Subject: Hand-turned V8 for demonstration counters

Hello,

We fit out showrooms and fair stands for a manufacturer of filament printers. For their counters we need a hand-cranked desk model of a V8 engine with its banks at 90 degrees. A visitor turns the crank and watches eight pistons work. We expect to order 20 a year.

It is there to show what a filament printer can do, so everything that a visitor sees should be printed. What is hidden is up to you. It has to stand on a bare counter by itself, with the crank and rods in plain view from above.

One hand steadies it while a finger and thumb of the other turn it, either way and without a stop, at up to 120 turns a minute. Turning should take no more than 0.05 N m. Between events it travels in a carton measuring 150 by 95 by 80 mm inside, and it must fit wherever the handle happens to stop. Please keep it under 120 g, since it goes out by post with other samples.

People will be careless with it. It should survive a 30 N knock on the middle of the grip, along the crank's axis or in towards it, and a finger pressing with 10 N on the middle of the crank from any side. It stays indoors, at up to 35 °C.

We understand that you are a small filament-printing workshop with a bench lathe and mill. Moulds make no sense at this number, and one person has to be able to put each engine together at a bench, without alignment jigs.

Kind regards

**Design reasoning**

**What the brief comes down to**

1. **Handling sets the strength.** Turning takes 0.05 N m at most. The 30 N knock on the grip and the 10 N finger on the crank are far worse. For printed PLA I allow 45 MPa along the layers and 25 MPa across them. It softens well above 35 °C.

**Standing it on its cylinders**

2. **The engine stands upside down on its barrel mouths.** Upright, it would need a stand, and the block would hide the crank. Inverted, the crank lies open on top. The block also prints in this position: bores that lean 45 degrees need no support. Each barrel touches the counter along the 0.5 mm chamfer of its rim.

3. **Rods are 22 mm between centres, with a 9.5 mm throw.** The stroke is 19 mm. Each extra millimetre of rod lengthens both barrels and adds 1.41 mm of width. A 30 mm rod would make the engine 95.5 mm wide, too much for the carton. With 22 mm it is 84.1 mm wide, and the skirts still stop 9 mm from the crank axis.

4. **Cylinders stand 26 mm apart.** That leaves 1 mm between 25 mm barrels with 2 mm walls. Ties fill the creases between them, and 4 mm bridges join the banks.

**A crank with only two bearings**

5. **The crank is flat-plane.** Each pin stands opposite the one before, so every web between throws is a straight link. Printed on its edge, its layers run its whole length. A cross-plane crank would need outer webs of another length, 13.4 mm between pins, with sockets keyed 45 degrees off the link. Here all three share one basic shape, 19 mm between pins.

6. **There are no middle bearings.** Each would turn one 4.5 mm web into two webs with, say, a 3 mm bearing between them. That adds 7.5 mm to each of three pitches and makes the engine 154.6 mm long, which misses the carton. One alone, at the middle web, would fit, but a third printed bearing would have to line up with the other two.

7. **The webs therefore take the finger's load.** Over 110 mm between bearings, 10 N gives 10 × 110 / 4 = 275 N mm. The middle web is 4.5 mm square with rounded edges: 275 / 14.7 = 19 MPa in bending, or about 15 MPa in shear when the push twists it.

8. **Crankpins are 3.8 mm stainless 303 rod.** Beside the middle web the moment is 5 N × 50 mm = 250 N mm. On the flatted end that is 250 / 3.15 = 79 MPa, too much for a printed pin and little for this steel, which yields at 190 MPa or more.

9. **Flats and shoulders align the crank.** Each pin end has a flat that fits a D-shaped socket with 0.02 mm of play. The flat's shoulder stops on a boss, so angle and length need no jig. The joints made in the block go together dry, and thin cyanoacrylate follows through 1 mm ports. Steel would show in the backs of the two discs, so the end pins stop at least 0.8 mm inside them, behind printed plugs. That leaves these pins 4.15 mm of flat at each end.

**Two rods on one pin**

10. **The big ends are half-lapped.** Rods side by side would stagger the banks by about 4.6 mm. That fits the carton, but each end wall would then have to reach two barrels at different distances. Instead, each 4.4 mm rod is cut to 2.1 mm at its eye. Both run in the bore's centre plane, and one rod shape serves both banks.

11. **The eyes are closed.** Their walls are 1.6 mm, which leaves no room for cap screws. The crank is therefore built up through the rods. Two loose spacers centre each pair, with 0.6 mm of side play in all. They are closed all round, because holes in them would show the steel pins.

12. **Pistons are 20.2 mm in 21 mm bores.** Flats on the skirt, 17.4 mm across, leave 1.65 mm to the caps on the middle web. A full round skirt would leave 0.25 mm, less than the piston's 0.4 mm of side play.

13. **Wrist pins are bought 3 × 14 mm dowels,** pressed into the piston and free in the rod. At the inner end of the stroke the bore uncovers them, so epoxy locks each outer end.

**The handle and its knock**

14. **The grip turns at 23.5 mm.** Full torque then takes 50 / 23.5 = 2.1 N. The handle sweeps 27.75 mm from the axis and clears the counter by 14 mm.

15. **The drive shaft is aluminium 6061-T6.** A knock along the axis gives 30 × 23.5 = 705 N mm. On the shaft's 4.7 mm end that is 69 MPa before any cross hole, so a printed shaft fails. With the 2 mm cross hole it is about 184 MPa, which this alloy bears: it yields at no less than 240 MPa. Its bright ends would show in the handle and in the front disc's hub, so a printed cap is glued over each.

16. **A hardened 2 × 16 mm dowel joins handle and shaft.** If it carried the knock alone it would see 30 × 21.2 / 0.785 = 810 MPa, which calls for a hardened pin. It runs on 11 mm into the arm and spreads the load there. A printed plug hides its end.

17. **The front wall alone locates the crank.** Its bearing is 5.1 mm long, with 0.4 mm of end float between handle and front disc. Where the thrust pad is full width, these faces stop the shaft's tilt at 0.4 / 13.4 = 0.030 rad. The journal would prise its hole, 4.8 mm long past the lead-in, only at 0.2 / 4.8 = 0.042 rad. At its narrowest, though, the pad reaches just 5.6 mm from the axis, and the stop comes at 0.4 / 10.3 = 0.039 rad. That is too close to count on with printed faces, so the pad must be widened there.

18. **Plain bearings suffice.** At 120 rpm the front journal slides at 36 mm/s and the pistons average 76 mm/s. Silicone grease in the bores is enough. There is no motor and no wiring.

**Making**

- Block: PLA, printed on its mouths; only the front bearing is reamed.
- Rear wall: PLA, printed flat, bearing reamed.
- Discs: PLA, printed on their backs; crankpin sockets broached through.
- Webs: PLA, printed on edge. Their sockets are blind, so each ends in a wider room for the broach's shavings.
- Handle: PLA, printed on edge, so that arm and peg bend along their layers.
- Rods, spacers, pistons and tail shaft: PLA; running holes and pin seats reamed.
- Shaft caps and plugs: PLA, printed flat.
- Drive shaft: turned, one flat milled, cross hole reamed.
- Crankpins: rod faced to length, flats milled.
- Bought: dowels, rod, adhesives and grease.

**Assembly, from front to rear**

1. On the bench, join eight pistons to their rods. Pin and glue the handle to its shaft, then glue in the dowel's plug and put a cap over the shaft's end. Glue the other cap on the front disc's hub, and a plug flush into the back of each disc. Glue the tail shaft into the rear disc and each crankpin into the web or disc behind it, then slide on its rear spacer.
2. Put in the first left piston from the crank side. Hold the front disc behind its wall and push the drive shaft home.
3. Hang a spacer on the disc's boss, and bring the right piston in from its mouth until the eyes lap.
4. Push the first crankpin through both eyes to its shoulder.
5. Repeat for three more pairs.
6. Slide the rear wall over the tail shaft and glue it.
7. Turn the crank both ways, glue the five open joints through their ports, fill all the ports, and grease the bores.

The bores can be greased again from their mouths. The glued crank does not come apart, so a broken web means a new engine.

**Check against the brief**

- Carton 150 × 95 × 80 mm: met, at 132.1 × 84.1 × 69.8 mm with the handle at its highest.
- Under 120 g: estimated at 90 g; to be weighed.
- Stands by itself: met, on eight rims that span 50 × 78 mm. Crank and rods in view: met for the crank and the big ends. The rods' small ends run down out of sight into the bores. Is that view of the rods enough for you?
- Endless turning both ways, up to 120 rpm: met in the layout; wear to be tested.
- 0.05 N m: to be tested. Allowing 0.3 N of friction a piston, 8 × 0.3 × 38 / 2π = 15 N mm.
- 10 N on the crank: to be tested. The middle web bends at 19 MPa, under half of what it bears along its layers. The 15 MPa of shear acts partly between the layers, where the margin is thin. What they bear in shear has to be measured, and the web thickened if that is too little.
- 30 N knock: missed by my estimate, because of the front disc; still to be tested. The peg sees 25 MPa along its layers. I estimate 18 MPa in the front wall's arms, which are partly loaded across theirs. The front disc is the weak place: I estimate 27 MPa where its hub's foot meets the lobe, and 44 MPa at one sharp corner there, against 25 MPa across the layers. The disc must be thicker there and its corner rounded; how much has to be worked out. That may push the front wall outward, for which the carton has 150 − 132.1 = 17.9 mm to spare.
- Everything seen is printed: missed. At the inner end of the stroke the wrist pins' steel ends show, 1.7 mm down the 4 mm epoxy pocket and the 2.4 mm vent in each piston. Both need a printed plug, glued in below the skirt's flats. Closed spacers, caps and plugs cover the other metal, but a little of it can still be caught through the running gaps, up to 0.6 mm wide, and through the 1 mm glue ports. The ports must be filled after gluing. Would you accept the glimpses through the gaps?
- 35 °C: met, as PLA softens only from about 55 °C. A hot car could soften it, so the carton needs a warning.
- No moulds; one person, no alignment jigs: met.

**Weak spot still open:** nothing limits the torque. Forcing the handle against a jammed piston may break a web at about 7 N on the grip, an estimate still to be tested. The handle needs a joint that slips below that, but above the 2.1 N of full turning torque. The engine should be lifted by its block, never by its crank.

The model that follows doesn't have the thicker front disc, the wider thrust pad, the pistons' plugs or the slipping joint yet. I can't release it for your counters until they are made and the engine has passed the tests above, the 30 N knock among them.

design.py (build123d, millimetres) builds the pieces and their assembly, and ends with product, the parts list, where each made piece names the folder of its shop programs. Its other words: bodies: what moves as one, the first standing still; joins: how the copies of a body hold; joints: a tree, each at 0 in the pose drawn; loops: pins that close a linkage; order: each copy with the way it comes from, and how far; show: about six seconds of the product at work; yearly: how many are made in a year; spec: the ratings, loads, sizes and flows of such a product; drives: what moves each axis.

FILE: design.py
"""Hand-cranked desk model of a 90 degree V8 with a flat-plane crank. It stands on its barrel mouths, crank uppermost."""

import math

from build123d import *


# Layout
PITCH = 26
PAIRS = 4
BANK_ANGLE = 45  # each bank from the vertical
THROW = 9.5
ROD_CENTRES = 22
CRANK_ANGLE = -26  # crankpins 2 and 4, from +x toward +z
HANDLE_ANGLE = 146

# Fits
MAIN_HOLE, MAIN_PLAY = 6, 0.2  # the front bearing, reamed for a turned journal; under a knock the thrust faces meet before it is prised
TAIL_HOLE, TAIL_PLAY = 7.5, 0.3  # the rear bearing, for a printed journal
RUN_HOLE, RUN_PLAY = 4, 0.2  # big ends and spacers, reamed for drawn steel rod
KEY_GAP = 0.02  # a push fit in a broached socket
GLUE_GAP = 0.2  # between two printed faces, for epoxy
SEAT_GAP = 0.05  # round metal that is glued into a drilled or reamed hole
PRESS_FIT = 0.01  # of a steel dowel in a reamed hole; light enough not to part printed layers
END_FLOAT = 0.4  # across the front wall, given by the drive shaft's shoulders
SIDE_PLAY = 0.6  # of two rods and two spacers, given by the crankpin's shoulders
LEAD_IN = 0.3
PIN_D, PIN_OVER_FLAT = RUN_HOLE - RUN_PLAY, 2.8
SHAFT_D, SHAFT_OVER_FLAT = MAIN_HOLE - MAIN_PLAY, 4.8
END_SETBACK = 0.2  # a shaft stops on the shoulder of its flat, and ends that far inside a through socket or short of the plug in it

# Block; "out" is measured from the crank axis along a bore
BORE = 21
BARREL_D = 25
BARREL_FOOT = 12.8  # a little short, so that a big end passes on its way in
BARREL_MOUTH = 47.5
RIM_CHAMFER = 0.5
BORE_LEAD_IN = 1
CRANK_ROOM_D = 34
WALL_ROOT = 1.5  # a bevel inside the front wall
OVAL_L, OVAL_W, OVAL_OUT = 25, 14, 30  # at the floor, inside the bevel
OVAL_DEPTH, OVAL_BEVEL_W, OVAL_BEVEL_DEPTH = 0.7, 0.7, 0.5
TIE_T, TIE_W = 8, 15  # fills the crease between neighbouring barrels to a narrow land
BRIDGE_T = 4
BRIDGE_DROP = 31.5
BRIDGE_HOLE_D, BRIDGE_HOLE_DROP = 10, 24
BRIDGE_SIDE_HOLE_D, BRIDGE_SIDE_HOLE_DROP, BRIDGE_SIDE_HOLE_X = 6.5, 26.5, 10.5
WALL_T = 3
WALL_OVERHANG = 17  # the front wall's outer face, beyond the first bore's axis
REAR_RELIEF = 0.6  # the rear wall stands further off, so that the front one alone locates the crank
ARM_W, ARM_TIP_W = 13, 6.5
ARM_DEPTH = 8
ARM_TAPER_OUT, ARM_SLOPE_OUT, ARM_TIP_OUT = 14, 24.5, 31
ARM_SLOPE = 42
RECESS_OUT = 16.5
RECESS_D, RECESS_DEPTH = 9, 1
DISH_D, DISH_FLOOR_D, DISH_DEPTH = 8, 7, 0.5  # a second, bevelled step in each recess
REAR_TIP_OUT = 26.5  # the rear wall ends blunt where its slope runs on in the block
RIB_W, RIB_T, RIB_OUT, RIB_TAPER = 12.4, 3, 19, 35  # inside each arm of the front wall: it backs the recess, and runs into the barrel
RIB_LOW_T, DISC_ROOM_D = 0.5, 28  # the rib stays low where the front disc's lobe sweeps
NOSE_D, NOSE_FACE_D = 10, 9.4  # a boss behind the handle: it lengthens the front bearing and takes a push on the handle
PAD_T = 0.3  # the thrust face on the ribs, as wide as the front disc: it also stops the shaft's tilt under a knock
DOWEL_D, DOWEL_L, DOWEL_OUT, DOWEL_WELL = 4, 2, 22.5, 0.5  # they locate the rear wall on the block
DOWEL_SLIDE = 0.6  # the right dowel's seat is that much longer than wide, toward the left one: it takes up the scatter of their distance

# Crank
WEB_T, WEB_W, WEB_EYE_D, WEB_BLEND, WEB_ROUND = 4.5, 4.5, 8.4, 2, 0.5
COLLAR_D, COLLAR_T = 7.8, 0.7  # round the foot of each boss: the spacer runs against it
BOSS_D, BOSS_L, BOSS_PLAY = 6.2, 2, 0.6  # lengthens each crankpin's socket, stops the pin on its face, and pilots the spacer that covers it
CHIP_ROOM_GAP, CHIP_ROOM_L, CHIP_ROOM_FLOOR = 1, 1.2, 0.7  # an undercut at the end of each web socket, that much wider than the pin: it takes the broach's shavings
PIN_PAST_SOCKET = 0.3  # an inner crankpin's end stands that far into the chip room
PORT_D, PORT_Z = 1, 1.7  # shavings are blown out through it, and it takes thin cyanoacrylate once the shaft is home
CAP_D, CAP_T = 4.7, 0.4  # over each pin's end in the middle web
DISC_D, DISC_T, DISC_LOBE_D, DISC_BLEND, DISC_ROUND = 18, 2.2, COLLAR_D, 2, 0.6
DISC_HOLES, DISC_HOLE_D, DISC_HOLE_CIRCLE = 3, 3.5, 10
HUB_D, HUB_L = 9, 7  # inside the front disc
FLARE_D, FLARE_L, SPACER_ROOM_D = 16, 2.3, 9.8  # the hub's foot: it ties the hub to the lobe, and is cut away for the first spacer
WELL_D, WELL_DEPTH = 7, 0.8  # in the front disc's back: the drive shaft stops on its floor, and the hub's glue short of the bearing
SPACER_D, SPACER_ROD_END_D, SPACER_WEB_END_D = 8.8, 7.6, 8.4
SHAFT_CAP_D, SHAFT_CAP_T = 7.6, 1  # hides each end of the drive shaft
PIN_PLUG_D, PIN_PLUG_T = 4.2, 0.6  # hides each end crankpin in its disc's back
HANDLE_R, HANDLE_W, HANDLE_T, HANDLE_CORNER, HANDLE_GAP = 23.5, 8.5, 5, 3.5, 1.5
PEG_D, PEG_L, PEG_ROUND, PEG_BLEND = 4, 13, 0.6, 1.2
SHAFT_END_D, TAIL_PROUD = 4.7, 6.8  # the shafts' ends, in the handle's face and inside the rear disc
CROSS_PIN_D, CROSS_PIN_L = 2, 16  # ISO 8734 dowel, H7/m6 through the drive shaft and on along the handle's arm
DRILL_POINT = 118

# Rods and pistons
ROD_T, ROD_W, BIG_END_D, ROD_BLEND = 4.4, 3.2, 7.2, 1.5
LAP_R, LAP_GAP = 5.2, 0.2  # each big end is cut to half width, so that both rods lie in one plane
SMALL_END_D = 6.2
PISTON_PLAY = 0.8  # a piston is printed a little full, for its wrist pin's seat
PISTON_L = 18
SKIRT_CHAMFER = 1
SKIRT_OVER_FLATS, SKIRT_FLAT_L = 17.4, 6  # the webs pass here at the inner dead centre
CROWN_CHAMFER = 0.5
SLOT_L, SLOT_W = 11, 5
SLOT_DEPTH = 7.5
WRIST_D, WRIST_L, WRIST_ABOVE_SKIRT = 3, 14, 3.5  # ISO 2338 dowel
WRIST_PLAY = 0.2  # in the rod only
WRIST_POCKET_D, WRIST_POCKET_DEPTH = 4, 3.8  # round the pin's outer end: it holds a whole drop of epoxy
WRIST_VENT_D = 2.4  # past the ledge that stops the pin
GROOVES, GROOVE_PITCH, GROOVE_DEPTH = 2, 2.5, 0.5  # hold grease

# Sizes that follow
SIN, COS = math.sin(math.radians(BANK_ANGLE)), math.cos(math.radians(BANK_ANGLE))
CRANK_Z = BARREL_MOUTH * COS + (BARREL_D / 2 - RIM_CHAMFER) * SIN
BORE_Y = [(k - (PAIRS - 1) / 2) * PITCH for k in range(PAIRS)]
WEB_Y = [y + PITCH / 2 for y in BORE_Y[:-1]]
WALL_OUTER = BORE_Y[-1] + WALL_OVERHANG
REAR_FACE = WALL_OUTER + REAR_RELIEF
WALLS = ((-WALL_OUTER, -1), (REAR_FACE, 1))  # each end wall's outer face, and the way that it looks
WALL_INNER = WALL_OUTER - WALL_T
REAR_SEAT = REAR_FACE - WALL_T
DOWEL_X, DOWEL_DROP = DOWEL_OUT * SIN, DOWEL_OUT * COS
DOWEL_SEAT_D, DOWEL_SEAT_L = DOWEL_D + GLUE_GAP, DOWEL_L + DOWEL_WELL
NOSE_L = HANDLE_GAP - END_FLOAT / 2
RIB_FACE = WALL_INNER - RIB_LOW_T
MAIN_L = NOSE_L + WALL_T + RIB_LOW_T + PAD_T
FRONT_DISC_BACK = RIB_FACE - PAD_T - END_FLOAT / 2
REAR_DISC_BACK = FRONT_DISC_BACK + RIB_LOW_T
WEB_GAP = PITCH - WEB_T
COLLAR_GAP = WEB_GAP - 2 * COLLAR_T
FRONT_LOBE_T, REAR_LOBE_T = (back - BORE_Y[-1] - COLLAR_GAP / 2 for back in (FRONT_DISC_BACK, REAR_DISC_BACK))
SPACER_L = (COLLAR_GAP - ROD_T - SIDE_PLAY) / 2
WEB_BOSS_FACE = WEB_T + COLLAR_T + BOSS_L
WEB_SOCKET = WEB_BOSS_FACE - CHIP_ROOM_FLOOR - CHIP_ROOM_L
HUB_SOCKET = HUB_L - WELL_DEPTH
END_FLAT_L = BOSS_L + FRONT_LOBE_T - PIN_PLUG_T - END_SETBACK
INNER_FLAT_L = WEB_SOCKET + PIN_PAST_SOCKET
SHAFT_FLAT_L = HUB_SOCKET - END_SETBACK
JOURNAL_L = COLLAR_GAP - 2 * BOSS_L  # of a crankpin, from shoulder to shoulder
END_PIN_L, INNER_PIN_L = JOURNAL_L + 2 * END_FLAT_L, JOURNAL_L + 2 * INNER_FLAT_L
HANDLE_FACE = WALL_OUTER + HANDLE_GAP + HANDLE_T
HANDLE_SEAT_D = SHAFT_END_D + SEAT_GAP
SHAFT_L = HANDLE_T + MAIN_L + END_FLOAT + WELL_DEPTH + SHAFT_FLAT_L
CROSS_PIN_Z = HANDLE_T / 2
CROSS_PLUG_L = (HANDLE_W - SHAFT_END_D) / 2
CROSS_HOLE_D, CROSS_HOLE_L = CROSS_PIN_D + SEAT_GAP, CROSS_PLUG_L + CROSS_PIN_L  # in the handle, from its butt
TAIL_D = TAIL_HOLE - TAIL_PLAY
TAIL_JOURNAL_L = REAR_FACE - REAR_DISC_BACK
TAIL_L = TAIL_JOURNAL_L + DISC_T + TAIL_PROUD
TAIL_SEAT_D = SHAFT_END_D + GLUE_GAP
HUB_KEY_ANGLE = CRANK_ANGLE + 180 - HANDLE_ANGLE  # the drive shaft's flat looks along the handle
PISTON_D = BORE - PISTON_PLAY
WRIST_SEAT_D, WRIST_EYE_D = WRIST_D - PRESS_FIT, WRIST_D + WRIST_PLAY
WRIST_SEAT_L = (SKIRT_OVER_FLATS + WRIST_L) / 2
WRIST_BELOW_CROWN = PISTON_L - WRIST_ABOVE_SKIRT
PIN_KEY, SHAFT_KEY = (PIN_D, PIN_OVER_FLAT), (SHAFT_D, SHAFT_OVER_FLAT)
WEB_EYES = (Pos(THROW, 0, 0), Pos(-THROW, 0, WEB_T) * Rot(0, 180, 0))  # from each eye's closed face toward its boss
OUTER_PORT_SIDE, MIDDLE_PORT_SIDE = 1, -1  # along each web's Y: all on one side of the crank
LEFT, RIGHT = -1, 1
ON_BED = (Align.CENTER, Align.CENTER, Align.MIN)


def bore_way(side):
    return Vector(side * SIN, 0, -COS)


def bank_plane(side):
    """Z runs out along the bores of that bank, X along the crank."""
    return Plane((0, 0, 0), x_dir=(0, 1, 0), z_dir=bore_way(side))


def arm_plane(y, way, side):
    """Z looks that way along the crank, and X runs out along that bank."""
    return Location(Plane((0, y, 0), x_dir=bore_way(side), z_dir=(0, way, 0)))


def key_section(key, gap):
    """The socket for a flatted end of a crankpin or of the drive shaft, with its flat toward +X."""
    diameter, over_flat = key
    with BuildSketch() as section:
        Circle((diameter + gap) / 2)
        with Locations((over_flat - diameter / 2 + gap / 2, 0)):
            Rectangle(diameter, 2 * diameter, align=(Align.MIN, Align.CENTER), mode=Mode.SUBTRACT)
    return section.sketch


def key_socket(key, depth):
    """What a keyed socket takes away, from its mouth at Z = 0 up to that depth, with a lead-in."""
    with BuildPart() as socket:
        extrude(key_section(key, KEY_GAP), amount=depth)
        with BuildSketch():
            add(key_section(key, KEY_GAP + 2 * LEAD_IN))
        with BuildSketch(Plane.XY.offset(LEAD_IN)):
            add(key_section(key, KEY_GAP))
        loft(ruled=True)
    return socket.part


def key_flat(key, end, flat_l, way):
    """What a flat takes from the end of a shaft along Z; it runs that way from the end, up to its shoulder."""
    diameter, over_flat = key
    with BuildPart() as cut:
        with Locations((over_flat - diameter / 2, 0, end + way * flat_l / 2)):
            Box(diameter, diameter, flat_l, align=(Align.MIN, Align.CENTER, Align.CENTER))
    return cut.part


def drilling(diameter, depth):
    """What a drill takes away, from Z = 0 up to that depth and on to its point."""
    r = diameter / 2
    with BuildPart() as hole:
        with BuildSketch(Plane.XZ):
            Polygon((0, 0), (r, 0), (r, depth), (0, depth + r / math.tan(math.radians(DRILL_POINT / 2))), align=None)
        revolve(axis=Axis.Z)
    return hole.part


def rims(part, diameter):
    """A part's circular edges of that diameter, from the lowest up."""
    return part.edges().filter_by(GeomType.CIRCLE).filter_by(lambda e: abs(2 * e.radius - diameter) < 1e-6).sort_by(Axis.Z)


def inside_corners(sketch, near, far):
    """The corners of an outline that lie between two distances from the Y axis."""
    return [v for v in sketch.vertices() if near < abs(v.X) < far and abs(v.Y) > 1e-3]


def barrel():
    """One barrel along Z, before it is bored, with an oval recess on its outer and on its valley side."""
    with BuildPart() as ovals:
        with BuildSketch(Plane.XZ):
            with Locations((0, OVAL_OUT)):
                Ellipse(OVAL_W / 2, OVAL_L / 2)
        extrude(amount=BARREL_D, both=True)
        Cylinder(BARREL_D / 2 - OVAL_DEPTH, BARREL_MOUTH, align=ON_BED, mode=Mode.SUBTRACT)
    with BuildPart() as body:
        with BuildSketch(Plane.XY.offset(BARREL_FOOT)):
            Circle(BARREL_D / 2)
        extrude(amount=BARREL_MOUTH - BARREL_FOOT)
        Cylinder(CRANK_ROOM_D / 2, 2 * BARREL_D, rotation=(0, 90, 0), mode=Mode.SUBTRACT)
        skin = body.faces().sort_by(SortBy.AREA)[-1]
        chamfer([e for e in skin.edges() if e.geom_type != GeomType.LINE], RIM_CHAMFER)
        add(ovals.part, mode=Mode.SUBTRACT)
        skin = body.faces().sort_by(SortBy.AREA)[-1]
        chamfer([e for rim in skin.inner_wires() for e in rim.edges()], OVAL_BEVEL_W, OVAL_BEVEL_DEPTH, reference=skin)
    return body.part


def bore():
    """What a bore takes away, with a lead-in at the foot and at the mouth."""
    r = BORE / 2
    with BuildPart() as room:
        with BuildSketch(Plane.XZ):
            Polygon((0, BARREL_FOOT), (r + BORE_LEAD_IN / 2, BARREL_FOOT), (r, BARREL_FOOT + 2 * BORE_LEAD_IN), (r, BARREL_MOUTH - LEAD_IN),
                    (r + LEAD_IN, BARREL_MOUTH), (0, BARREL_MOUTH), align=None)
        revolve(axis=Axis.Z)
    return room.part


def wall_arm():
    """One arm of an end wall: its outer face lies at Z = 0, and X runs out along the bank."""
    with BuildPart() as arm:
        with BuildSketch() as outline:
            with BuildLine():
                edge = Polyline((-ARM_W / 2, 0), (-ARM_W / 2, ARM_W / 2), (ARM_TAPER_OUT, ARM_W / 2))
                taper = TangentArc(edge @ 1, (ARM_TIP_OUT, ARM_TIP_W / 2), tangent=(1, 0))
                Line(taper @ 1, (ARM_TIP_OUT, 0))
                mirror(about=Plane.XZ)
            make_face()
            chamfer(outline.vertices().group_by(Axis.X)[0], RIM_CHAMFER)  # the sharp apex is broken
        extrude(amount=-ARM_DEPTH)
        split(bisect_by=Plane((ARM_SLOPE_OUT, 0, 0)).rotated((0, ARM_SLOPE, 0)), keep=Keep.BOTTOM)
        with Locations((RECESS_OUT, 0)):
            Hole(RECESS_D / 2, RECESS_DEPTH)
            with Locations(Pos(0, 0, -RECESS_DEPTH) * Rot(180, 0, 0)):
                Cone(DISH_D / 2, DISH_FLOOR_D / 2, DISH_DEPTH, align=ON_BED, mode=Mode.SUBTRACT)
    return arm.part


def wall_ribs():
    """The ribs inside the front wall's arms, with the thrust pad and a lane for the disc's lobe. Their flanks lean in, so that the wall keeps its thin edge."""
    with BuildPart() as ribs:
        for side in (LEFT, RIGHT):
            with BuildSketch(Plane(arm_plane(-WALL_INNER, 1, side))):
                with Locations((-RIB_W / 2, 0)):
                    Rectangle(RIB_OUT + RIB_W / 2, RIB_W, align=(Align.MIN, Align.CENTER))
            extrude(amount=RIB_T, taper=RIB_TAPER)
        with BuildSketch():
            pad, lane, top = PAD_T - RIB_FACE, -RIB_FACE, RIB_T - RIB_FACE
            Polygon((0, pad), (DISC_D / 2, pad), (DISC_D / 2 + PAD_T, lane), (DISC_ROOM_D / 2, lane), (DISC_ROOM_D / 2, top), (0, top), align=None)
        revolve(axis=Axis.Y, mode=Mode.SUBTRACT)
    return ribs.part


def dowel_slot():
    """What the slotted dowel seat takes away, from its mouth at Z = 0 down, with a lead-in. It is long along X."""
    with BuildPart() as slot:
        with BuildSketch():
            SlotCenterToCenter(DOWEL_SLIDE, DOWEL_SEAT_D)
        extrude(amount=-DOWEL_SEAT_L)
        with BuildSketch():
            SlotCenterToCenter(DOWEL_SLIDE, DOWEL_SEAT_D + 2 * LEAD_IN)
        extrude(amount=-LEAD_IN, taper=45)
    return slot.part


def make_block():
    """The crank axis is Y. The rear end is open, so that the crank is built from there."""
    one_barrel, one_bore, one_arm, ribs, slot = barrel(), bore(), wall_arm(), wall_ribs(), dowel_slot()
    barrel_places = [Location(bank_plane(side)) * Pos(y, 0) for side in (LEFT, RIGHT) for y in BORE_Y]
    with BuildPart() as block:
        with Locations(*barrel_places):
            add(one_barrel)
        # Ties between neighbouring barrels
        for side in (LEFT, RIGHT):
            with BuildSketch(bank_plane(side).offset(BARREL_FOOT)):
                with Locations(*[(y, 0) for y in WEB_Y]):
                    Rectangle(TIE_T, TIE_W)
            extrude(amount=BARREL_MOUTH - RIM_CHAMFER - BARREL_FOOT)
        # Bridges across the valley
        with BuildSketch(*[Plane.XZ.offset(-y) for y in WEB_Y]):
            Polygon((0, 0), (-BRIDGE_DROP * SIN / COS, -BRIDGE_DROP), (BRIDGE_DROP * SIN / COS, -BRIDGE_DROP), align=None)
            with Locations((0, -BRIDGE_HOLE_DROP)):
                Circle(BRIDGE_HOLE_D / 2, mode=Mode.SUBTRACT)
            with Locations(*[(side * BRIDGE_SIDE_HOLE_X, -BRIDGE_SIDE_HOLE_DROP) for side in (LEFT, RIGHT)]):
                Circle(BRIDGE_SIDE_HOLE_D / 2, mode=Mode.SUBTRACT)
        extrude(amount=BRIDGE_T / 2, both=True)
        # The front wall, and the seats for the rear one
        with Locations(*[arm_plane(y, way, side) for y, way in WALLS for side in (LEFT, RIGHT)]):
            add(one_arm)
        split(bisect_by=Plane.XZ.offset(-REAR_SEAT), keep=Keep.TOP)
        # A round hole locates the rear wall, and a slot keeps it from turning
        with Locations(place((LEFT * DOWEL_X, REAR_SEAT, -DOWEL_DROP), (1, 0, 0), REAR)):
            CounterSinkHole(DOWEL_SEAT_D / 2, DOWEL_SEAT_D / 2 + LEAD_IN, DOWEL_SEAT_L, counter_sink_angle=90)
        with Locations(place((RIGHT * DOWEL_X, REAR_SEAT, -DOWEL_DROP), (1, 0, 0), REAR)):
            add(slot, mode=Mode.SUBTRACT)
        # Room for the crank, ribs and bores
        with BuildSketch() as room:
            with Locations((0, -WALL_INNER)):
                Rectangle(CRANK_ROOM_D / 2, WALL_INNER + REAR_FACE, align=Align.MIN)
            chamfer(room.vertices().group_by(Axis.X)[-1].sort_by(Axis.Y)[0], WALL_ROOT)
        revolve(axis=Axis.Y, mode=Mode.SUBTRACT)
        add(ribs)
        with Locations(*barrel_places):
            add(one_bore, mode=Mode.SUBTRACT)
        # Front bearing, through nose, wall and ribs
        with Locations(Plane.XZ.offset(WALL_OUTER)):
            Cone(NOSE_D / 2, NOSE_FACE_D / 2, NOSE_L, align=ON_BED)
        with Locations(Plane.XZ.offset(WALL_OUTER + NOSE_L)):
            CounterSinkHole(MAIN_HOLE / 2, MAIN_HOLE / 2 + LEAD_IN, MAIN_L, counter_sink_angle=90)
    return block.part


def make_rear_wall():
    """Its outer face lies at Y = 0. It goes on over the tail shaft when the crank is whole."""
    one_arm = wall_arm()
    with BuildPart() as wall:
        with Locations(*[arm_plane(0, 1, side) for side in (LEFT, RIGHT)]):
            add(one_arm)
        split(bisect_by=Plane.XZ.offset(WALL_T), keep=Keep.BOTTOM)
        for side in (LEFT, RIGHT):
            split(bisect_by=bank_plane(side).offset(REAR_TIP_OUT), keep=Keep.BOTTOM)
        with BuildSketch(Plane.XZ.offset(WALL_T)):
            with Locations(*[(side * DOWEL_X, -DOWEL_DROP) for side in (LEFT, RIGHT)]):
                Circle(DOWEL_D / 2)
        extrude(amount=DOWEL_L)
        chamfer(wall.edges().group_by(Axis.Y)[0], LEAD_IN)
        with Locations(Plane.XZ.offset(WALL_T)):
            CounterSinkHole(TAIL_HOLE / 2, TAIL_HOLE / 2 + LEAD_IN, WALL_T, counter_sink_angle=90)
    return wall.part


def web_blank(port_side):
    """A dog-bone link from one crankpin across the axis to the next. A socket opens in a boss on each face, its flat toward the crank axis, and ends in a chip room."""
    socket = key_socket(PIN_KEY, WEB_SOCKET)
    with BuildPart() as chip_room:
        extrude(key_section(PIN_KEY, CHIP_ROOM_GAP), amount=CHIP_ROOM_L)
    with BuildPart() as web:
        with BuildSketch() as outline:
            Rectangle(2 * THROW, WEB_W)
            with GridLocations(2 * THROW, 0, 2, 1):
                Circle(WEB_EYE_D / 2)
            fillet(inside_corners(outline, 0, THROW), WEB_BLEND)
        extrude(amount=WEB_T)
        fillet(web.edges().group_by(Axis.Z)[0] + web.edges().group_by(Axis.Z)[-1], WEB_ROUND)
        with Locations(*WEB_EYES):
            with Locations((0, 0, WEB_T - WEB_ROUND)):
                Cylinder(COLLAR_D / 2, WEB_ROUND + COLLAR_T, align=ON_BED)
            with Locations((0, 0, WEB_T + COLLAR_T)):
                Cylinder(BOSS_D / 2, BOSS_L, align=ON_BED)
        chamfer([rims(web, BOSS_D)[0], rims(web, BOSS_D)[-1]], LEAD_IN)
        with Locations(*WEB_EYES):
            with Locations(Pos(0, 0, WEB_BOSS_FACE) * Rot(0, 180, 0)):
                add(socket, mode=Mode.SUBTRACT)
                with Locations((0, 0, WEB_SOCKET)):
                    add(chip_room.part, mode=Mode.SUBTRACT)
            with Locations((0, 0, PORT_Z)):
                Cylinder(PORT_D / 2, WEB_EYE_D, rotation=(-90 * port_side, 0, 0), align=ON_BED, mode=Mode.SUBTRACT)
    return web.part


def make_outer_web():
    return web_blank(OUTER_PORT_SIDE)


def make_middle_web():
    """A round cap stands over the end of each crankpin."""
    blank = web_blank(MIDDLE_PORT_SIDE)
    with BuildPart() as web:
        add(blank)
        with Locations(*WEB_EYES):
            with Locations(Rot(0, 180, 0)):
                Cone(CAP_D / 2, CAP_D / 2 - CAP_T, CAP_T, align=ON_BED)
    return web.part


def crankpin(length, flat_l):
    """Steel rod, round where the rods run. Both ends are alike: their flats lie in one plane, and each flat's shoulder stops on a boss"""
    flats = [key_flat(PIN_KEY, 0, flat_l, 1), key_flat(PIN_KEY, length, flat_l, -1)]
    with BuildPart() as pin:
        Cylinder(PIN_D / 2, length, align=ON_BED)
        chamfer(rims(pin, PIN_D), LEAD_IN)
        add(flats, mode=Mode.SUBTRACT)
    return pin.part


def make_end_pin():
    return crankpin(END_PIN_L, END_FLAT_L)


def make_inner_pin():
    return crankpin(INNER_PIN_L, INNER_FLAT_L)


def disc_blank(lobe_t):
    """The web at an end of the crank, with a through socket for its crankpin. Its back, at Z = 0, faces the end wall."""
    boss_face = lobe_t + BOSS_L
    socket = key_socket(PIN_KEY, boss_face)
    with BuildPart() as disc:
        with BuildSketch() as outline:
            Circle(DISC_D / 2)
            with Locations((THROW, 0)):
                Circle(DISC_LOBE_D / 2)
            fillet(inside_corners(outline, 0, THROW), DISC_BLEND)
        extrude(amount=DISC_T)
        fillet(disc.edges().group_by(Axis.Z)[-1], DISC_ROUND)
        chamfer(disc.edges().group_by(Axis.Z)[0], LEAD_IN)
        with BuildSketch(Plane.XY.offset(LEAD_IN)):
            with Locations((THROW, 0)):
                Circle(DISC_LOBE_D / 2)
        extrude(amount=lobe_t - LEAD_IN)
        with Locations((THROW, 0, lobe_t)):
            Cylinder(BOSS_D / 2, BOSS_L, align=ON_BED)
        chamfer(rims(disc, BOSS_D)[-1], LEAD_IN)
        # The plug's seat is wider than the socket, and so ends in a ledge
        with Locations((THROW, 0, 0)):
            Cylinder((PIN_PLUG_D + GLUE_GAP) / 2, PIN_PLUG_T, align=ON_BED, mode=Mode.SUBTRACT)
        with Locations(Pos(THROW, 0, boss_face) * Rot(0, 180, 0)):
            add(socket, mode=Mode.SUBTRACT)
        with Locations((THROW, 0, PORT_Z)):
            Cylinder(PORT_D / 2, DISC_LOBE_D, rotation=(0, 90, 0), align=ON_BED, mode=Mode.SUBTRACT)
    return disc.part


def make_front_disc():
    """It takes the handle's torque, so it is solid and has a long hub that is keyed right through"""
    blank, socket = disc_blank(FRONT_LOBE_T), key_socket(SHAFT_KEY, HUB_SOCKET)
    with BuildPart() as disc:
        with Locations((0, 0, DISC_T)):
            Cone(FLARE_D / 2, HUB_D / 2, FLARE_L, align=ON_BED)
            Cylinder(HUB_D / 2, HUB_L - DISC_T, align=ON_BED)
        with Locations((THROW, 0, FRONT_LOBE_T)):
            Cylinder(SPACER_ROOM_D / 2, HUB_L, align=ON_BED, mode=Mode.SUBTRACT)
        add(blank)
        Cylinder(WELL_D / 2, WELL_DEPTH, align=ON_BED, mode=Mode.SUBTRACT)
        with Locations(Pos(0, 0, WELL_DEPTH) * Rot(0, 0, HUB_KEY_ANGLE)):
            add(socket, mode=Mode.SUBTRACT)
        with Locations((0, 0, HUB_L - PORT_Z)):
            Cylinder(PORT_D / 2, HUB_D, rotation=(-90, 0, 0), align=ON_BED, mode=Mode.SUBTRACT)
    return disc.part


def make_rear_disc():
    """No torque leaves it, so the tail shaft's seat is round."""
    blank, seat_r = disc_blank(REAR_LOBE_T), TAIL_SEAT_D / 2
    with BuildPart() as disc:
        add(blank)
        with PolarLocations(DISC_HOLE_CIRCLE / 2, DISC_HOLES, start_angle=180):
            Hole(DISC_HOLE_D / 2)
        with Locations(Rot(180, 0, 0)):
            CounterSinkHole(seat_r, seat_r + LEAD_IN, DISC_T, counter_sink_angle=90)
    return disc.part


def make_drive_shaft():
    """The front journal. Its thin end, at Z = 0, lies flush in the handle's face and takes the cross pin; its flat is keyed in the front disc."""
    flat = key_flat(SHAFT_KEY, SHAFT_L, SHAFT_FLAT_L, -1)
    with BuildPart() as shaft:
        Cylinder(SHAFT_END_D / 2, HANDLE_T, align=ON_BED)
        with Locations((0, 0, HANDLE_T)):
            Cylinder(SHAFT_D / 2, SHAFT_L - HANDLE_T, align=ON_BED)
        chamfer([rims(shaft, SHAFT_END_D)[0], rims(shaft, SHAFT_D)[-1]], LEAD_IN)
        add(flat, mode=Mode.SUBTRACT)
        with Locations(Pos(SHAFT_END_D / 2, 0, CROSS_PIN_Z) * Rot(0, 90, 0)):
            CounterSinkHole(CROSS_PIN_D / 2, CROSS_PIN_D / 2 + LEAD_IN, SHAFT_D, counter_sink_angle=90)
    return shaft.part


def make_tail_shaft():
    """The rear journal, from Z = 0 to the shoulder that stops on the rear disc; its thin end stands in past the disc."""
    with BuildPart() as shaft:
        Cylinder(TAIL_D / 2, TAIL_JOURNAL_L, align=ON_BED)
        Cylinder(SHAFT_END_D / 2, TAIL_L, align=ON_BED)
        chamfer([rims(shaft, TAIL_D)[0], rims(shaft, SHAFT_END_D)[-1]], LEAD_IN)
    return shaft.part


def make_handle():
    """The hand crank: the shaft's axis is Z, and the peg stands up from the outer face."""
    half, pin_hole = HANDLE_W / 2, drilling(CROSS_HOLE_D, CROSS_HOLE_L)
    with BuildPart() as handle:
        with BuildSketch() as outline:
            with BuildLine():
                sides = Polyline((HANDLE_R, half), (-half, half), (-half, -half), (HANDLE_R, -half))
                ThreePointArc(sides @ 1, (HANDLE_R + half, 0), sides @ 0)
            make_face()
            fillet(outline.vertices().group_by(Axis.X)[0], HANDLE_CORNER)
        extrude(amount=HANDLE_T)
        chamfer(handle.edges().group_by(Axis.Z)[0] + handle.edges().group_by(Axis.Z)[-1], LEAD_IN)
        # Peg, with a blend at its root
        with Locations((HANDLE_R, 0, HANDLE_T)):
            Cylinder(PEG_D / 2, PEG_L, align=ON_BED)
        fillet(rims(handle, PEG_D)[0], PEG_BLEND)
        fillet(rims(handle, PEG_D)[-1], PEG_ROUND)
        # Seat for the shaft's thin end, and the hole for the cross pin, which carries torque and knocks far into the arm
        with Locations(Rot(180, 0, 0)):
            CounterSinkHole(HANDLE_SEAT_D / 2, HANDLE_SEAT_D / 2 + LEAD_IN, HANDLE_T, counter_sink_angle=90)
        with Locations(Pos(-half, 0, CROSS_PIN_Z) * Rot(0, 90, 0)):
            add(pin_hole, mode=Mode.SUBTRACT)
            Cone(CROSS_HOLE_D / 2 + LEAD_IN, CROSS_HOLE_D / 2, LEAD_IN, align=ON_BED, mode=Mode.SUBTRACT)
    return handle.part


def dowel(diameter, length):
    """A bought parallel pin, standing on Z = 0."""
    with BuildPart() as pin:
        Cylinder(diameter / 2, length, align=ON_BED)
        chamfer(rims(pin, diameter), diameter / 10)
    return pin.part


def make_cross_pin():
    """Pushed in from the handle's butt until it bottoms, clear of the thin butt wall; thin cyanoacrylate is then run in round it and the shaft."""
    return dowel(CROSS_PIN_D, CROSS_PIN_L)


def make_cross_plug():
    """It fills the hole in the handle's butt, down to the cross pin."""
    with BuildPart() as plug:
        Cylinder((CROSS_HOLE_D - GLUE_GAP) / 2, CROSS_PLUG_L, align=ON_BED)
    return plug.part


def make_pin_plug():
    """Glued flush into a disc's back, on the ledge round the crankpin's socket."""
    with BuildPart() as plug:
        Cylinder(PIN_PLUG_D / 2, PIN_PLUG_T, align=ON_BED)
    return plug.part


def make_shaft_cap():
    """Glued over an end of the drive shaft, on the handle's face or on the front disc's hub. A recess at Z = 0 keeps it clear of the metal."""
    with BuildPart() as cap:
        Cylinder(SHAFT_CAP_D / 2, SHAFT_CAP_T, align=ON_BED)
        chamfer(rims(cap, SHAFT_CAP_D)[-1], LEAD_IN)
        Cylinder(SHAFT_D / 2, END_SETBACK, align=ON_BED, mode=Mode.SUBTRACT)
    return cap.part


def make_spacer():
    """Loose on a crankpin, it keeps the rods on the centre plane of their bores. Its upper half is counterbored over a web's boss"""
    with BuildPart() as spacer:
        with BuildSketch(Plane.XZ):
            with BuildLine():
                belly = ThreePointArc((SPACER_ROD_END_D / 2, -SPACER_L / 2), (SPACER_D / 2, 0), (SPACER_WEB_END_D / 2, SPACER_L / 2))
                Polyline(belly @ 1, (0, SPACER_L / 2), (0, -SPACER_L / 2), belly @ 0)
            make_face()
        revolve(axis=Axis.Z)
        with Locations((0, 0, SPACER_L / 2)):
            CounterBoreHole(RUN_HOLE / 2, (BOSS_D + BOSS_PLAY) / 2, SPACER_L / 2)
        chamfer(rims(spacer, RUN_HOLE), LEAD_IN)
    return spacer.part


def make_rod():
    """The big end lies at the origin. Turned over, the same rod serves the other bank."""
    lap_t = (ROD_T - LAP_GAP) / 2
    with BuildPart() as rod:
        with BuildSketch() as outline:
            Rectangle(ROD_CENTRES, ROD_W, align=(Align.MIN, Align.CENTER))
            Circle(BIG_END_D / 2)
            with Locations((ROD_CENTRES, 0)):
                Circle(SMALL_END_D / 2)
            fillet(inside_corners(outline, 0, ROD_CENTRES), ROD_BLEND)
        extrude(amount=ROD_T)
        with Locations((0, 0, lap_t)):
            Cylinder(LAP_R, ROD_T, align=ON_BED, mode=Mode.SUBTRACT)
        Hole(RUN_HOLE / 2)
        chamfer(rims(rod, RUN_HOLE), LEAD_IN)
        with Locations((ROD_CENTRES, 0)):
            Hole(WRIST_EYE_D / 2)
        chamfer(rims(rod, WRIST_EYE_D), LEAD_IN)
    return rod.part


def make_piston():
    """The crown lies at Z = 0, and the wrist pin goes in from +X."""
    pocket = drilling(WRIST_POCKET_D, WRIST_POCKET_DEPTH)
    with BuildPart() as piston:
        Cylinder(PISTON_D / 2, PISTON_L, align=ON_BED)
        chamfer(piston.edges().sort_by(Axis.Z)[0], CROWN_CHAMFER)
        chamfer(piston.edges().sort_by(Axis.Z)[-1], SKIRT_CHAMFER)
        with BuildSketch(Plane.XZ):
            with Locations(*[(PISTON_D / 2, (k + 1) * GROOVE_PITCH) for k in range(GROOVES)]):
                RegularPolygon(GROOVE_DEPTH, 4)
        revolve(axis=Axis.Z, mode=Mode.SUBTRACT)
        with BuildSketch(Plane.XY.offset(PISTON_L)):
            Rectangle(SLOT_W, SLOT_L)
        extrude(amount=-SLOT_DEPTH, mode=Mode.SUBTRACT)
        chamfer(piston.faces().sort_by(Axis.Z)[-1].inner_wires()[0].edges(), LEAD_IN)
        # Flats on the skirt, toward both webs
        with BuildSketch(Plane.XZ):
            flat, root, depth = SKIRT_OVER_FLATS / 2, PISTON_L - SKIRT_FLAT_L, (BORE - SKIRT_OVER_FLATS) / 2
            Polygon((flat, PISTON_L), (flat, root), (flat + depth, root - depth), (flat + depth, PISTON_L), align=None)
            mirror(about=Plane.YZ)
        extrude(amount=PISTON_D / 2, both=True, mode=Mode.SUBTRACT)
        # The wrist pin's seat through both lugs, down to a ledge; the glue pocket's cone leads the pin in
        with Locations(Pos(SKIRT_OVER_FLATS / 2, 0, WRIST_BELOW_CROWN) * Rot(0, 90, 0)):
            CounterBoreHole(WRIST_VENT_D / 2, WRIST_SEAT_D / 2, WRIST_SEAT_L)
            with Locations(Rot(180, 0, 0)):
                add(pocket, mode=Mode.SUBTRACT)
    return piston.part


def make_wrist_pin():
    """Free in the rod, and pressed dry into both lugs of the piston. It seals its own seat, so the epoxy that locks its outer end can't reach the rod."""
    return dowel(WRIST_D, WRIST_L)


# Places in the product
FRONT, REAR, UP = Vector(0, -1, 0), Vector(0, 1, 0), Vector(0, 0, 1)
CYLINDERS = [(k, side) for k in range(PAIRS) for side in (LEFT, RIGHT)]


def heading(angle):
    return Vector(math.cos(math.radians(angle)), 0, math.sin(math.radians(angle)))


def on_axis(y):
    return Vector(0, y, CRANK_Z)


def throw_way(k):
    """A flat-plane crank: each pin stands opposite the one before."""
    return heading(CRANK_ANGLE + 180 * (k + 1))


def pin_centre(k):
    return on_axis(BORE_Y[k]) + throw_way(k) * THROW


def wrist_out(k, side):
    along = THROW * throw_way(k).dot(bore_way(side))
    return along + math.sqrt(ROD_CENTRES**2 - THROW**2 + along**2)


def wrist_centre(k, side):
    return on_axis(BORE_Y[k]) + bore_way(side) * wrist_out(k, side)


def place(origin, x_way, z_way):
    return Location(Plane(origin, x_dir=x_way, z_dir=z_way))


def pin_place(k, way, flat_l):
    """A crankpin starts in an outer web, with its shoulder on the boss, and runs that way."""
    return place(pin_centre(k) - way * (JOURNAL_L / 2 + flat_l), -throw_way(k), way)


def spacer_place(k, rear):
    way, offset = REAR if rear else FRONT, (ROD_T + SPACER_L) / 2 + SIDE_PLAY / 4
    return place(pin_centre(k) + way * offset, UP, way)


def rod_place(k, side):
    lap_way = REAR * side
    return place(pin_centre(k) - lap_way * (ROD_T / 2), wrist_centre(k, side) - pin_centre(k), lap_way)


def piston_place(k, side):
    return place(wrist_centre(k, side) + bore_way(side) * WRIST_BELOW_CROWN, FRONT, -bore_way(side))


if __name__ == "__main__":
    outer_web, end_pin, inner_pin = make_outer_web(), make_end_pin(), make_inner_pin()
    shaft_cap, pin_plug = make_shaft_cap(), make_pin_plug()
    spacer, rod, piston, wrist_pin = make_spacer(), make_rod(), make_piston(), make_wrist_pin()
    assembly = Compound(children=[
        Location(on_axis(0)) * make_block(),  # Block-1
        Location(on_axis(REAR_FACE)) * make_rear_wall(),  # Rear wall-1
        place(on_axis(HANDLE_T - HANDLE_FACE), heading(HANDLE_ANGLE), FRONT) * make_handle(),  # Handle-1
        place(on_axis(-HANDLE_FACE), heading(HANDLE_ANGLE), REAR) * make_drive_shaft(),  # Drive shaft-1
        place(on_axis(CROSS_PIN_Z - HANDLE_FACE) - heading(HANDLE_ANGLE) * (SHAFT_END_D / 2), REAR, heading(HANDLE_ANGLE)) * make_cross_pin(),  # Cross pin-1
        place(on_axis(REAR_FACE), UP, FRONT) * make_tail_shaft(),  # Tail shaft-1
        place(on_axis(-FRONT_DISC_BACK), throw_way(0), REAR) * make_front_disc(),  # Front disc-1
        place(on_axis(REAR_DISC_BACK), throw_way(3), FRONT) * make_rear_disc(),  # Rear disc-1
        *[place(on_axis(y - WEB_T / 2), heading(CRANK_ANGLE), REAR) * outer_web for y in WEB_Y[::2]],  # Outer web
        place(on_axis(WEB_Y[1] - WEB_T / 2), throw_way(2), REAR) * make_middle_web(),  # Middle web-1
        pin_place(0, FRONT, END_FLAT_L) * end_pin,  # End crankpin-1
        pin_place(1, REAR, INNER_FLAT_L) * inner_pin,  # Inner crankpin-1
        pin_place(2, FRONT, INNER_FLAT_L) * inner_pin,  # Inner crankpin-2
        pin_place(3, REAR, END_FLAT_L) * end_pin,  # End crankpin-2
        place(on_axis(-HANDLE_FACE), UP, FRONT) * shaft_cap,  # Shaft cap-1
        place(on_axis(HUB_L - FRONT_DISC_BACK), UP, REAR) * shaft_cap,  # Shaft cap-2
        place(on_axis(-FRONT_DISC_BACK) + throw_way(0) * THROW, UP, REAR) * pin_plug,  # Crankpin plug-1
        place(on_axis(REAR_DISC_BACK) + throw_way(3) * THROW, UP, FRONT) * pin_plug,  # Crankpin plug-2
        place(on_axis(CROSS_PIN_Z - HANDLE_FACE) - heading(HANDLE_ANGLE) * (HANDLE_W / 2), REAR, heading(HANDLE_ANGLE)) * make_cross_plug(),  # Cross pin plug-1
        *[spacer_place(k, rear) * spacer for k in range(PAIRS) for rear in (False, True)],  # Spacer
        *[rod_place(k, side) * rod for k, side in CYLINDERS],  # Rod
        *[piston_place(k, side) * piston for k, side in CYLINDERS],  # Piston
        *[place(wrist_centre(k, side) + FRONT * (WRIST_L / 2), UP, REAR) * wrist_pin for k, side in CYLINDERS],  # Wrist pin
    ])

GRAPHITE, WHITE, GREY = "#57555f plastic", "#f1f1ef plastic", "#c2c7cb plastic"
NUMBERED = [(n, k, side) for n, (k, side) in enumerate(CYLINDERS, 1)]
CRANKPINS = ["End crankpin-1", "Inner crankpin-1", "Inner crankpin-2", "End crankpin-2"]
WEBS = ["Front disc-1", "Outer web-1", "Middle web-1", "Outer web-2", "Rear disc-1"]
COVERS = {  # printed pieces that hide metal, and what each is glued to
    "Shaft cap-1": "Handle-1", "Shaft cap-2": "Front disc-1", "Cross pin plug-1": "Cross pin-1",
    "Crankpin plug-1": "Front disc-1", "Crankpin plug-2": "Rear disc-1"}
CLEAR = 30  # lifts a piece out of the crank room
KNOCK, PRESS = 30, 10  # newtons
PEG_MIDDLE = on_axis(-HANDLE_FACE - PEG_L / 2) + heading(HANDLE_ANGLE) * HANDLE_R


def piston_set(n):
    return {"group": f"piston set {n}", "steps": [
        {"put": [f"Piston-{n}"]},
        {"put": [f"Rod-{n}"], "from": -bore_way(CYLINDERS[n - 1][1]), "travel": 2 * SLOT_DEPTH},
        {"put": [f"Wrist pin-{n}"], "from": FRONT, "travel": PISTON_D + 1}]}


def threaded_on(copy, travel):
    """Lowered into the crank room behind its place, and pushed forward."""
    return {"put": [copy], "path": [REAR * travel, UP * CLEAR]}


def throw_group(k):
    """On the bench a crankpin is glued into the web behind it and left to set; then its rear spacer goes on."""
    tail = [
        {"put": ["Tail shaft-1"], "from": REAR, "travel": TAIL_L},
        {"put": ["Crankpin plug-2"], "from": REAR, "travel": PIN_PLUG_T + 1}] if k == PAIRS - 1 else []
    return {"group": f"throw {k + 1}", "steps": [
        {"put": [WEBS[k + 1]]},
        *tail,
        {"put": [CRANKPINS[k]], "from": FRONT, "travel": WEB_SOCKET + 1},
        {"put": [f"Spacer-{2 * k + 2}"], "from": FRONT, "travel": INNER_PIN_L}]}


def front_steps():
    """One hand holds the front disc behind the wall, and the other pushes the dry drive shaft through its bearing and home."""
    return [
        {"group": "front disc", "steps": [
            {"put": [WEBS[0]]},
            {"put": ["Crankpin plug-1"], "from": FRONT, "travel": PIN_PLUG_T + 1},
            {"put": ["Shaft cap-2"], "from": REAR, "travel": SHAFT_CAP_T + 1}]},
        {"put": ["@front disc"], "from": UP, "travel": CLEAR},
        {"group": "handle", "steps": [
            {"put": ["Handle-1"]},
            {"put": ["Drive shaft-1"], "from": REAR, "travel": HANDLE_T + 1},
            {"put": ["Cross pin-1"], "from": -heading(HANDLE_ANGLE), "travel": CROSS_HOLE_L + 1},
            {"put": ["Cross pin plug-1"], "from": -heading(HANDLE_ANGLE), "travel": CROSS_PLUG_L + 1},
            {"put": ["Shaft cap-1"], "from": FRONT, "travel": SHAFT_CAP_T + 1}]},
        {"put": ["@handle"], "from": FRONT, "travel": SHAFT_L}]


def pair_steps(k):
    """One pair of cylinders. The front spacer waits on its boss; one hand holds the lapped big ends, and the other pushes the dry pin through them and home."""
    left, right = 2 * k + 1, 2 * k + 2
    return [
        piston_set(left), {"put": [f"@piston set {left}"], "from": -bore_way(LEFT), "travel": BARREL_MOUTH + CLEAR},
        *([] if k else front_steps()),
        threaded_on(f"Spacer-{left}", BOSS_L),
        piston_set(right), {"put": [f"@piston set {right}"], "from": bore_way(RIGHT), "travel": BARREL_MOUTH + CLEAR},
        throw_group(k), threaded_on(f"@throw {k + 1}", WEB_T + (WEB_GAP + ROD_T) / 2)]


product = {
    "name": "Hand-cranked V8 engine model",
    "yearly": 20,  # a printer maker's show piece
    "pieces": {
        "Block": {"folder": "block", "material": "PLA", "finish": GRAPHITE},
        "Rear wall": {"folder": "rear_wall", "material": "PLA", "finish": GRAPHITE},
        "Handle": {"folder": "handle", "material": "PLA", "finish": GRAPHITE},
        "Drive shaft": {"folder": "drive_shaft", "material": "aluminium 6061-T6", "finish": "aluminium"},
        "Tail shaft": {"folder": "tail_shaft", "material": "PLA", "finish": GREY},
        "Front disc": {"folder": "front_disc", "material": "PLA", "finish": WHITE},
        "Rear disc": {"folder": "rear_disc", "material": "PLA", "finish": GREY},
        "Outer web": {"folder": "outer_web", "material": "PLA", "finish": WHITE},
        "Middle web": {"folder": "middle_web", "material": "PLA", "finish": WHITE},
        "End crankpin": {"folder": "end_pin", "material": "stainless steel 303", "finish": "stainless steel"},
        "Inner crankpin": {"folder": "inner_pin", "material": "stainless steel 303", "finish": "stainless steel"},
        "Shaft cap": {"folder": "shaft_cap", "material": "PLA", "finish": WHITE},
        "Crankpin plug": {"folder": "pin_plug", "material": "PLA", "finish": WHITE},
        "Cross pin plug": {"folder": "cross_plug", "material": "PLA", "finish": GRAPHITE},
        "Spacer": {"folder": "spacer", "material": "PLA", "finish": GRAPHITE},
        "Rod": {"folder": "rod", "material": "PLA", "finish": WHITE},
        "Piston": {"folder": "piston", "material": "PLA", "finish": WHITE},
        "Wrist pin": {"bought": f"ISO2338 {WRIST_D}x{WRIST_L}"},
        "Cross pin": {"bought": f"ISO 8734 hardened dowel pin {CROSS_PIN_D} x {CROSS_PIN_L}", "material": "bearing steel 100Cr6", "finish": "steel"},
    },
    "bodies": {
        "block": ["Block-1", "Rear wall-1"],
        "crank": ["Handle-1", "Drive shaft-1", "Cross pin-1", "Tail shaft-1", *WEBS, *CRANKPINS, *COVERS],
        **{f"spacer {n}": [f"Spacer-{n}"] for n, _, _ in NUMBERED},
        **{f"rod {n}": [f"Rod-{n}"] for n, _, _ in NUMBERED},
        **{f"piston {n}": [f"Piston-{n}", f"Wrist pin-{n}"] for n, _, _ in NUMBERED},
    },
    "joins": [  # flats and their shoulders locate the crank; what is joined in the block goes in dry, and is glued through its port once the crank turns freely
        ["Rear wall-1", "Block-1", "glue"],
        ["Drive shaft-1", "Handle-1", "glue"],
        ["Cross pin-1", "Handle-1", "glue"],
        ["Drive shaft-1", "Front disc-1", "glue"],
        ["Tail shaft-1", "Rear disc-1", "glue"],
        *[[cover, piece, "glue"] for cover, piece in COVERS.items()],
        *[[pin, web, "glue"] for k, pin in enumerate(CRANKPINS) for web in WEBS[k:k + 2]],
        *[[f"Wrist pin-{n}", f"Piston-{n}", "press"] for n, _, _ in NUMBERED],  # then locked with epoxy in the pocket
    ],
    "joints": [
        {"name": "crank", "type": "hinge", "on": "block", "moves": "crank", "at": on_axis(0), "axis": REAR},
        *[{"name": f"big end {n}", "type": "hinge", "on": "crank", "moves": f"rod {n}", "at": pin_centre(k), "axis": REAR} for n, k, _ in NUMBERED],
        *[{"name": f"spacer {n}", "type": "hinge", "on": "crank", "moves": f"spacer {n}", "at": pin_centre(k), "axis": REAR} for n, k, _ in NUMBERED],
        *[{"name": f"stroke {n}", "type": "slide", "on": "block", "moves": f"piston {n}", "at": wrist_centre(k, side), "axis": bore_way(side),
           "range": [ROD_CENTRES + end * THROW - wrist_out(k, side) for end in (-1, 1)]} for n, k, side in NUMBERED],
    ],
    "loops": [{"between": [f"rod {n}", f"piston {n}"], "at": wrist_centre(k, side), "axis": REAR} for n, k, side in NUMBERED],
    "drives": [],  # turned by hand: it has no motor, cable or board
    "order": [
        {"put": ["Block-1"]},
        *[step for k in range(PAIRS) for step in pair_steps(k)],
        {"put": ["Rear wall-1"], "from": REAR, "travel": WALL_T + DOWEL_L},
    ],
    "show": [{"move": {"crank": 1080}, "seconds": 6, "steady": True}],
    "spec": {
        "grams": 90,
        "size": [84, 132, 60],
        "work": [{"drive": "crank", "by": "finger", "out": "stroke 2", "travel": 2 * THROW}],
        # Turning torque; a knock on the middle of the peg, along the shaft and along the arm; a finger on the middle of the crank, along and across its webs
        "loads": [
            {"joint": "crank", "newton_metres": 0.05},
            *[{"on": "Handle-1", "newtons": KNOCK, "way": way, "at": PEG_MIDDLE} for way in (REAR, -heading(HANDLE_ANGLE))],
            *[{"on": "Middle web-1", "newtons": PRESS, "way": heading(angle), "at": on_axis(0)} for angle in (CRANK_ANGLE, CRANK_ANGLE - 90)]],
    },
}
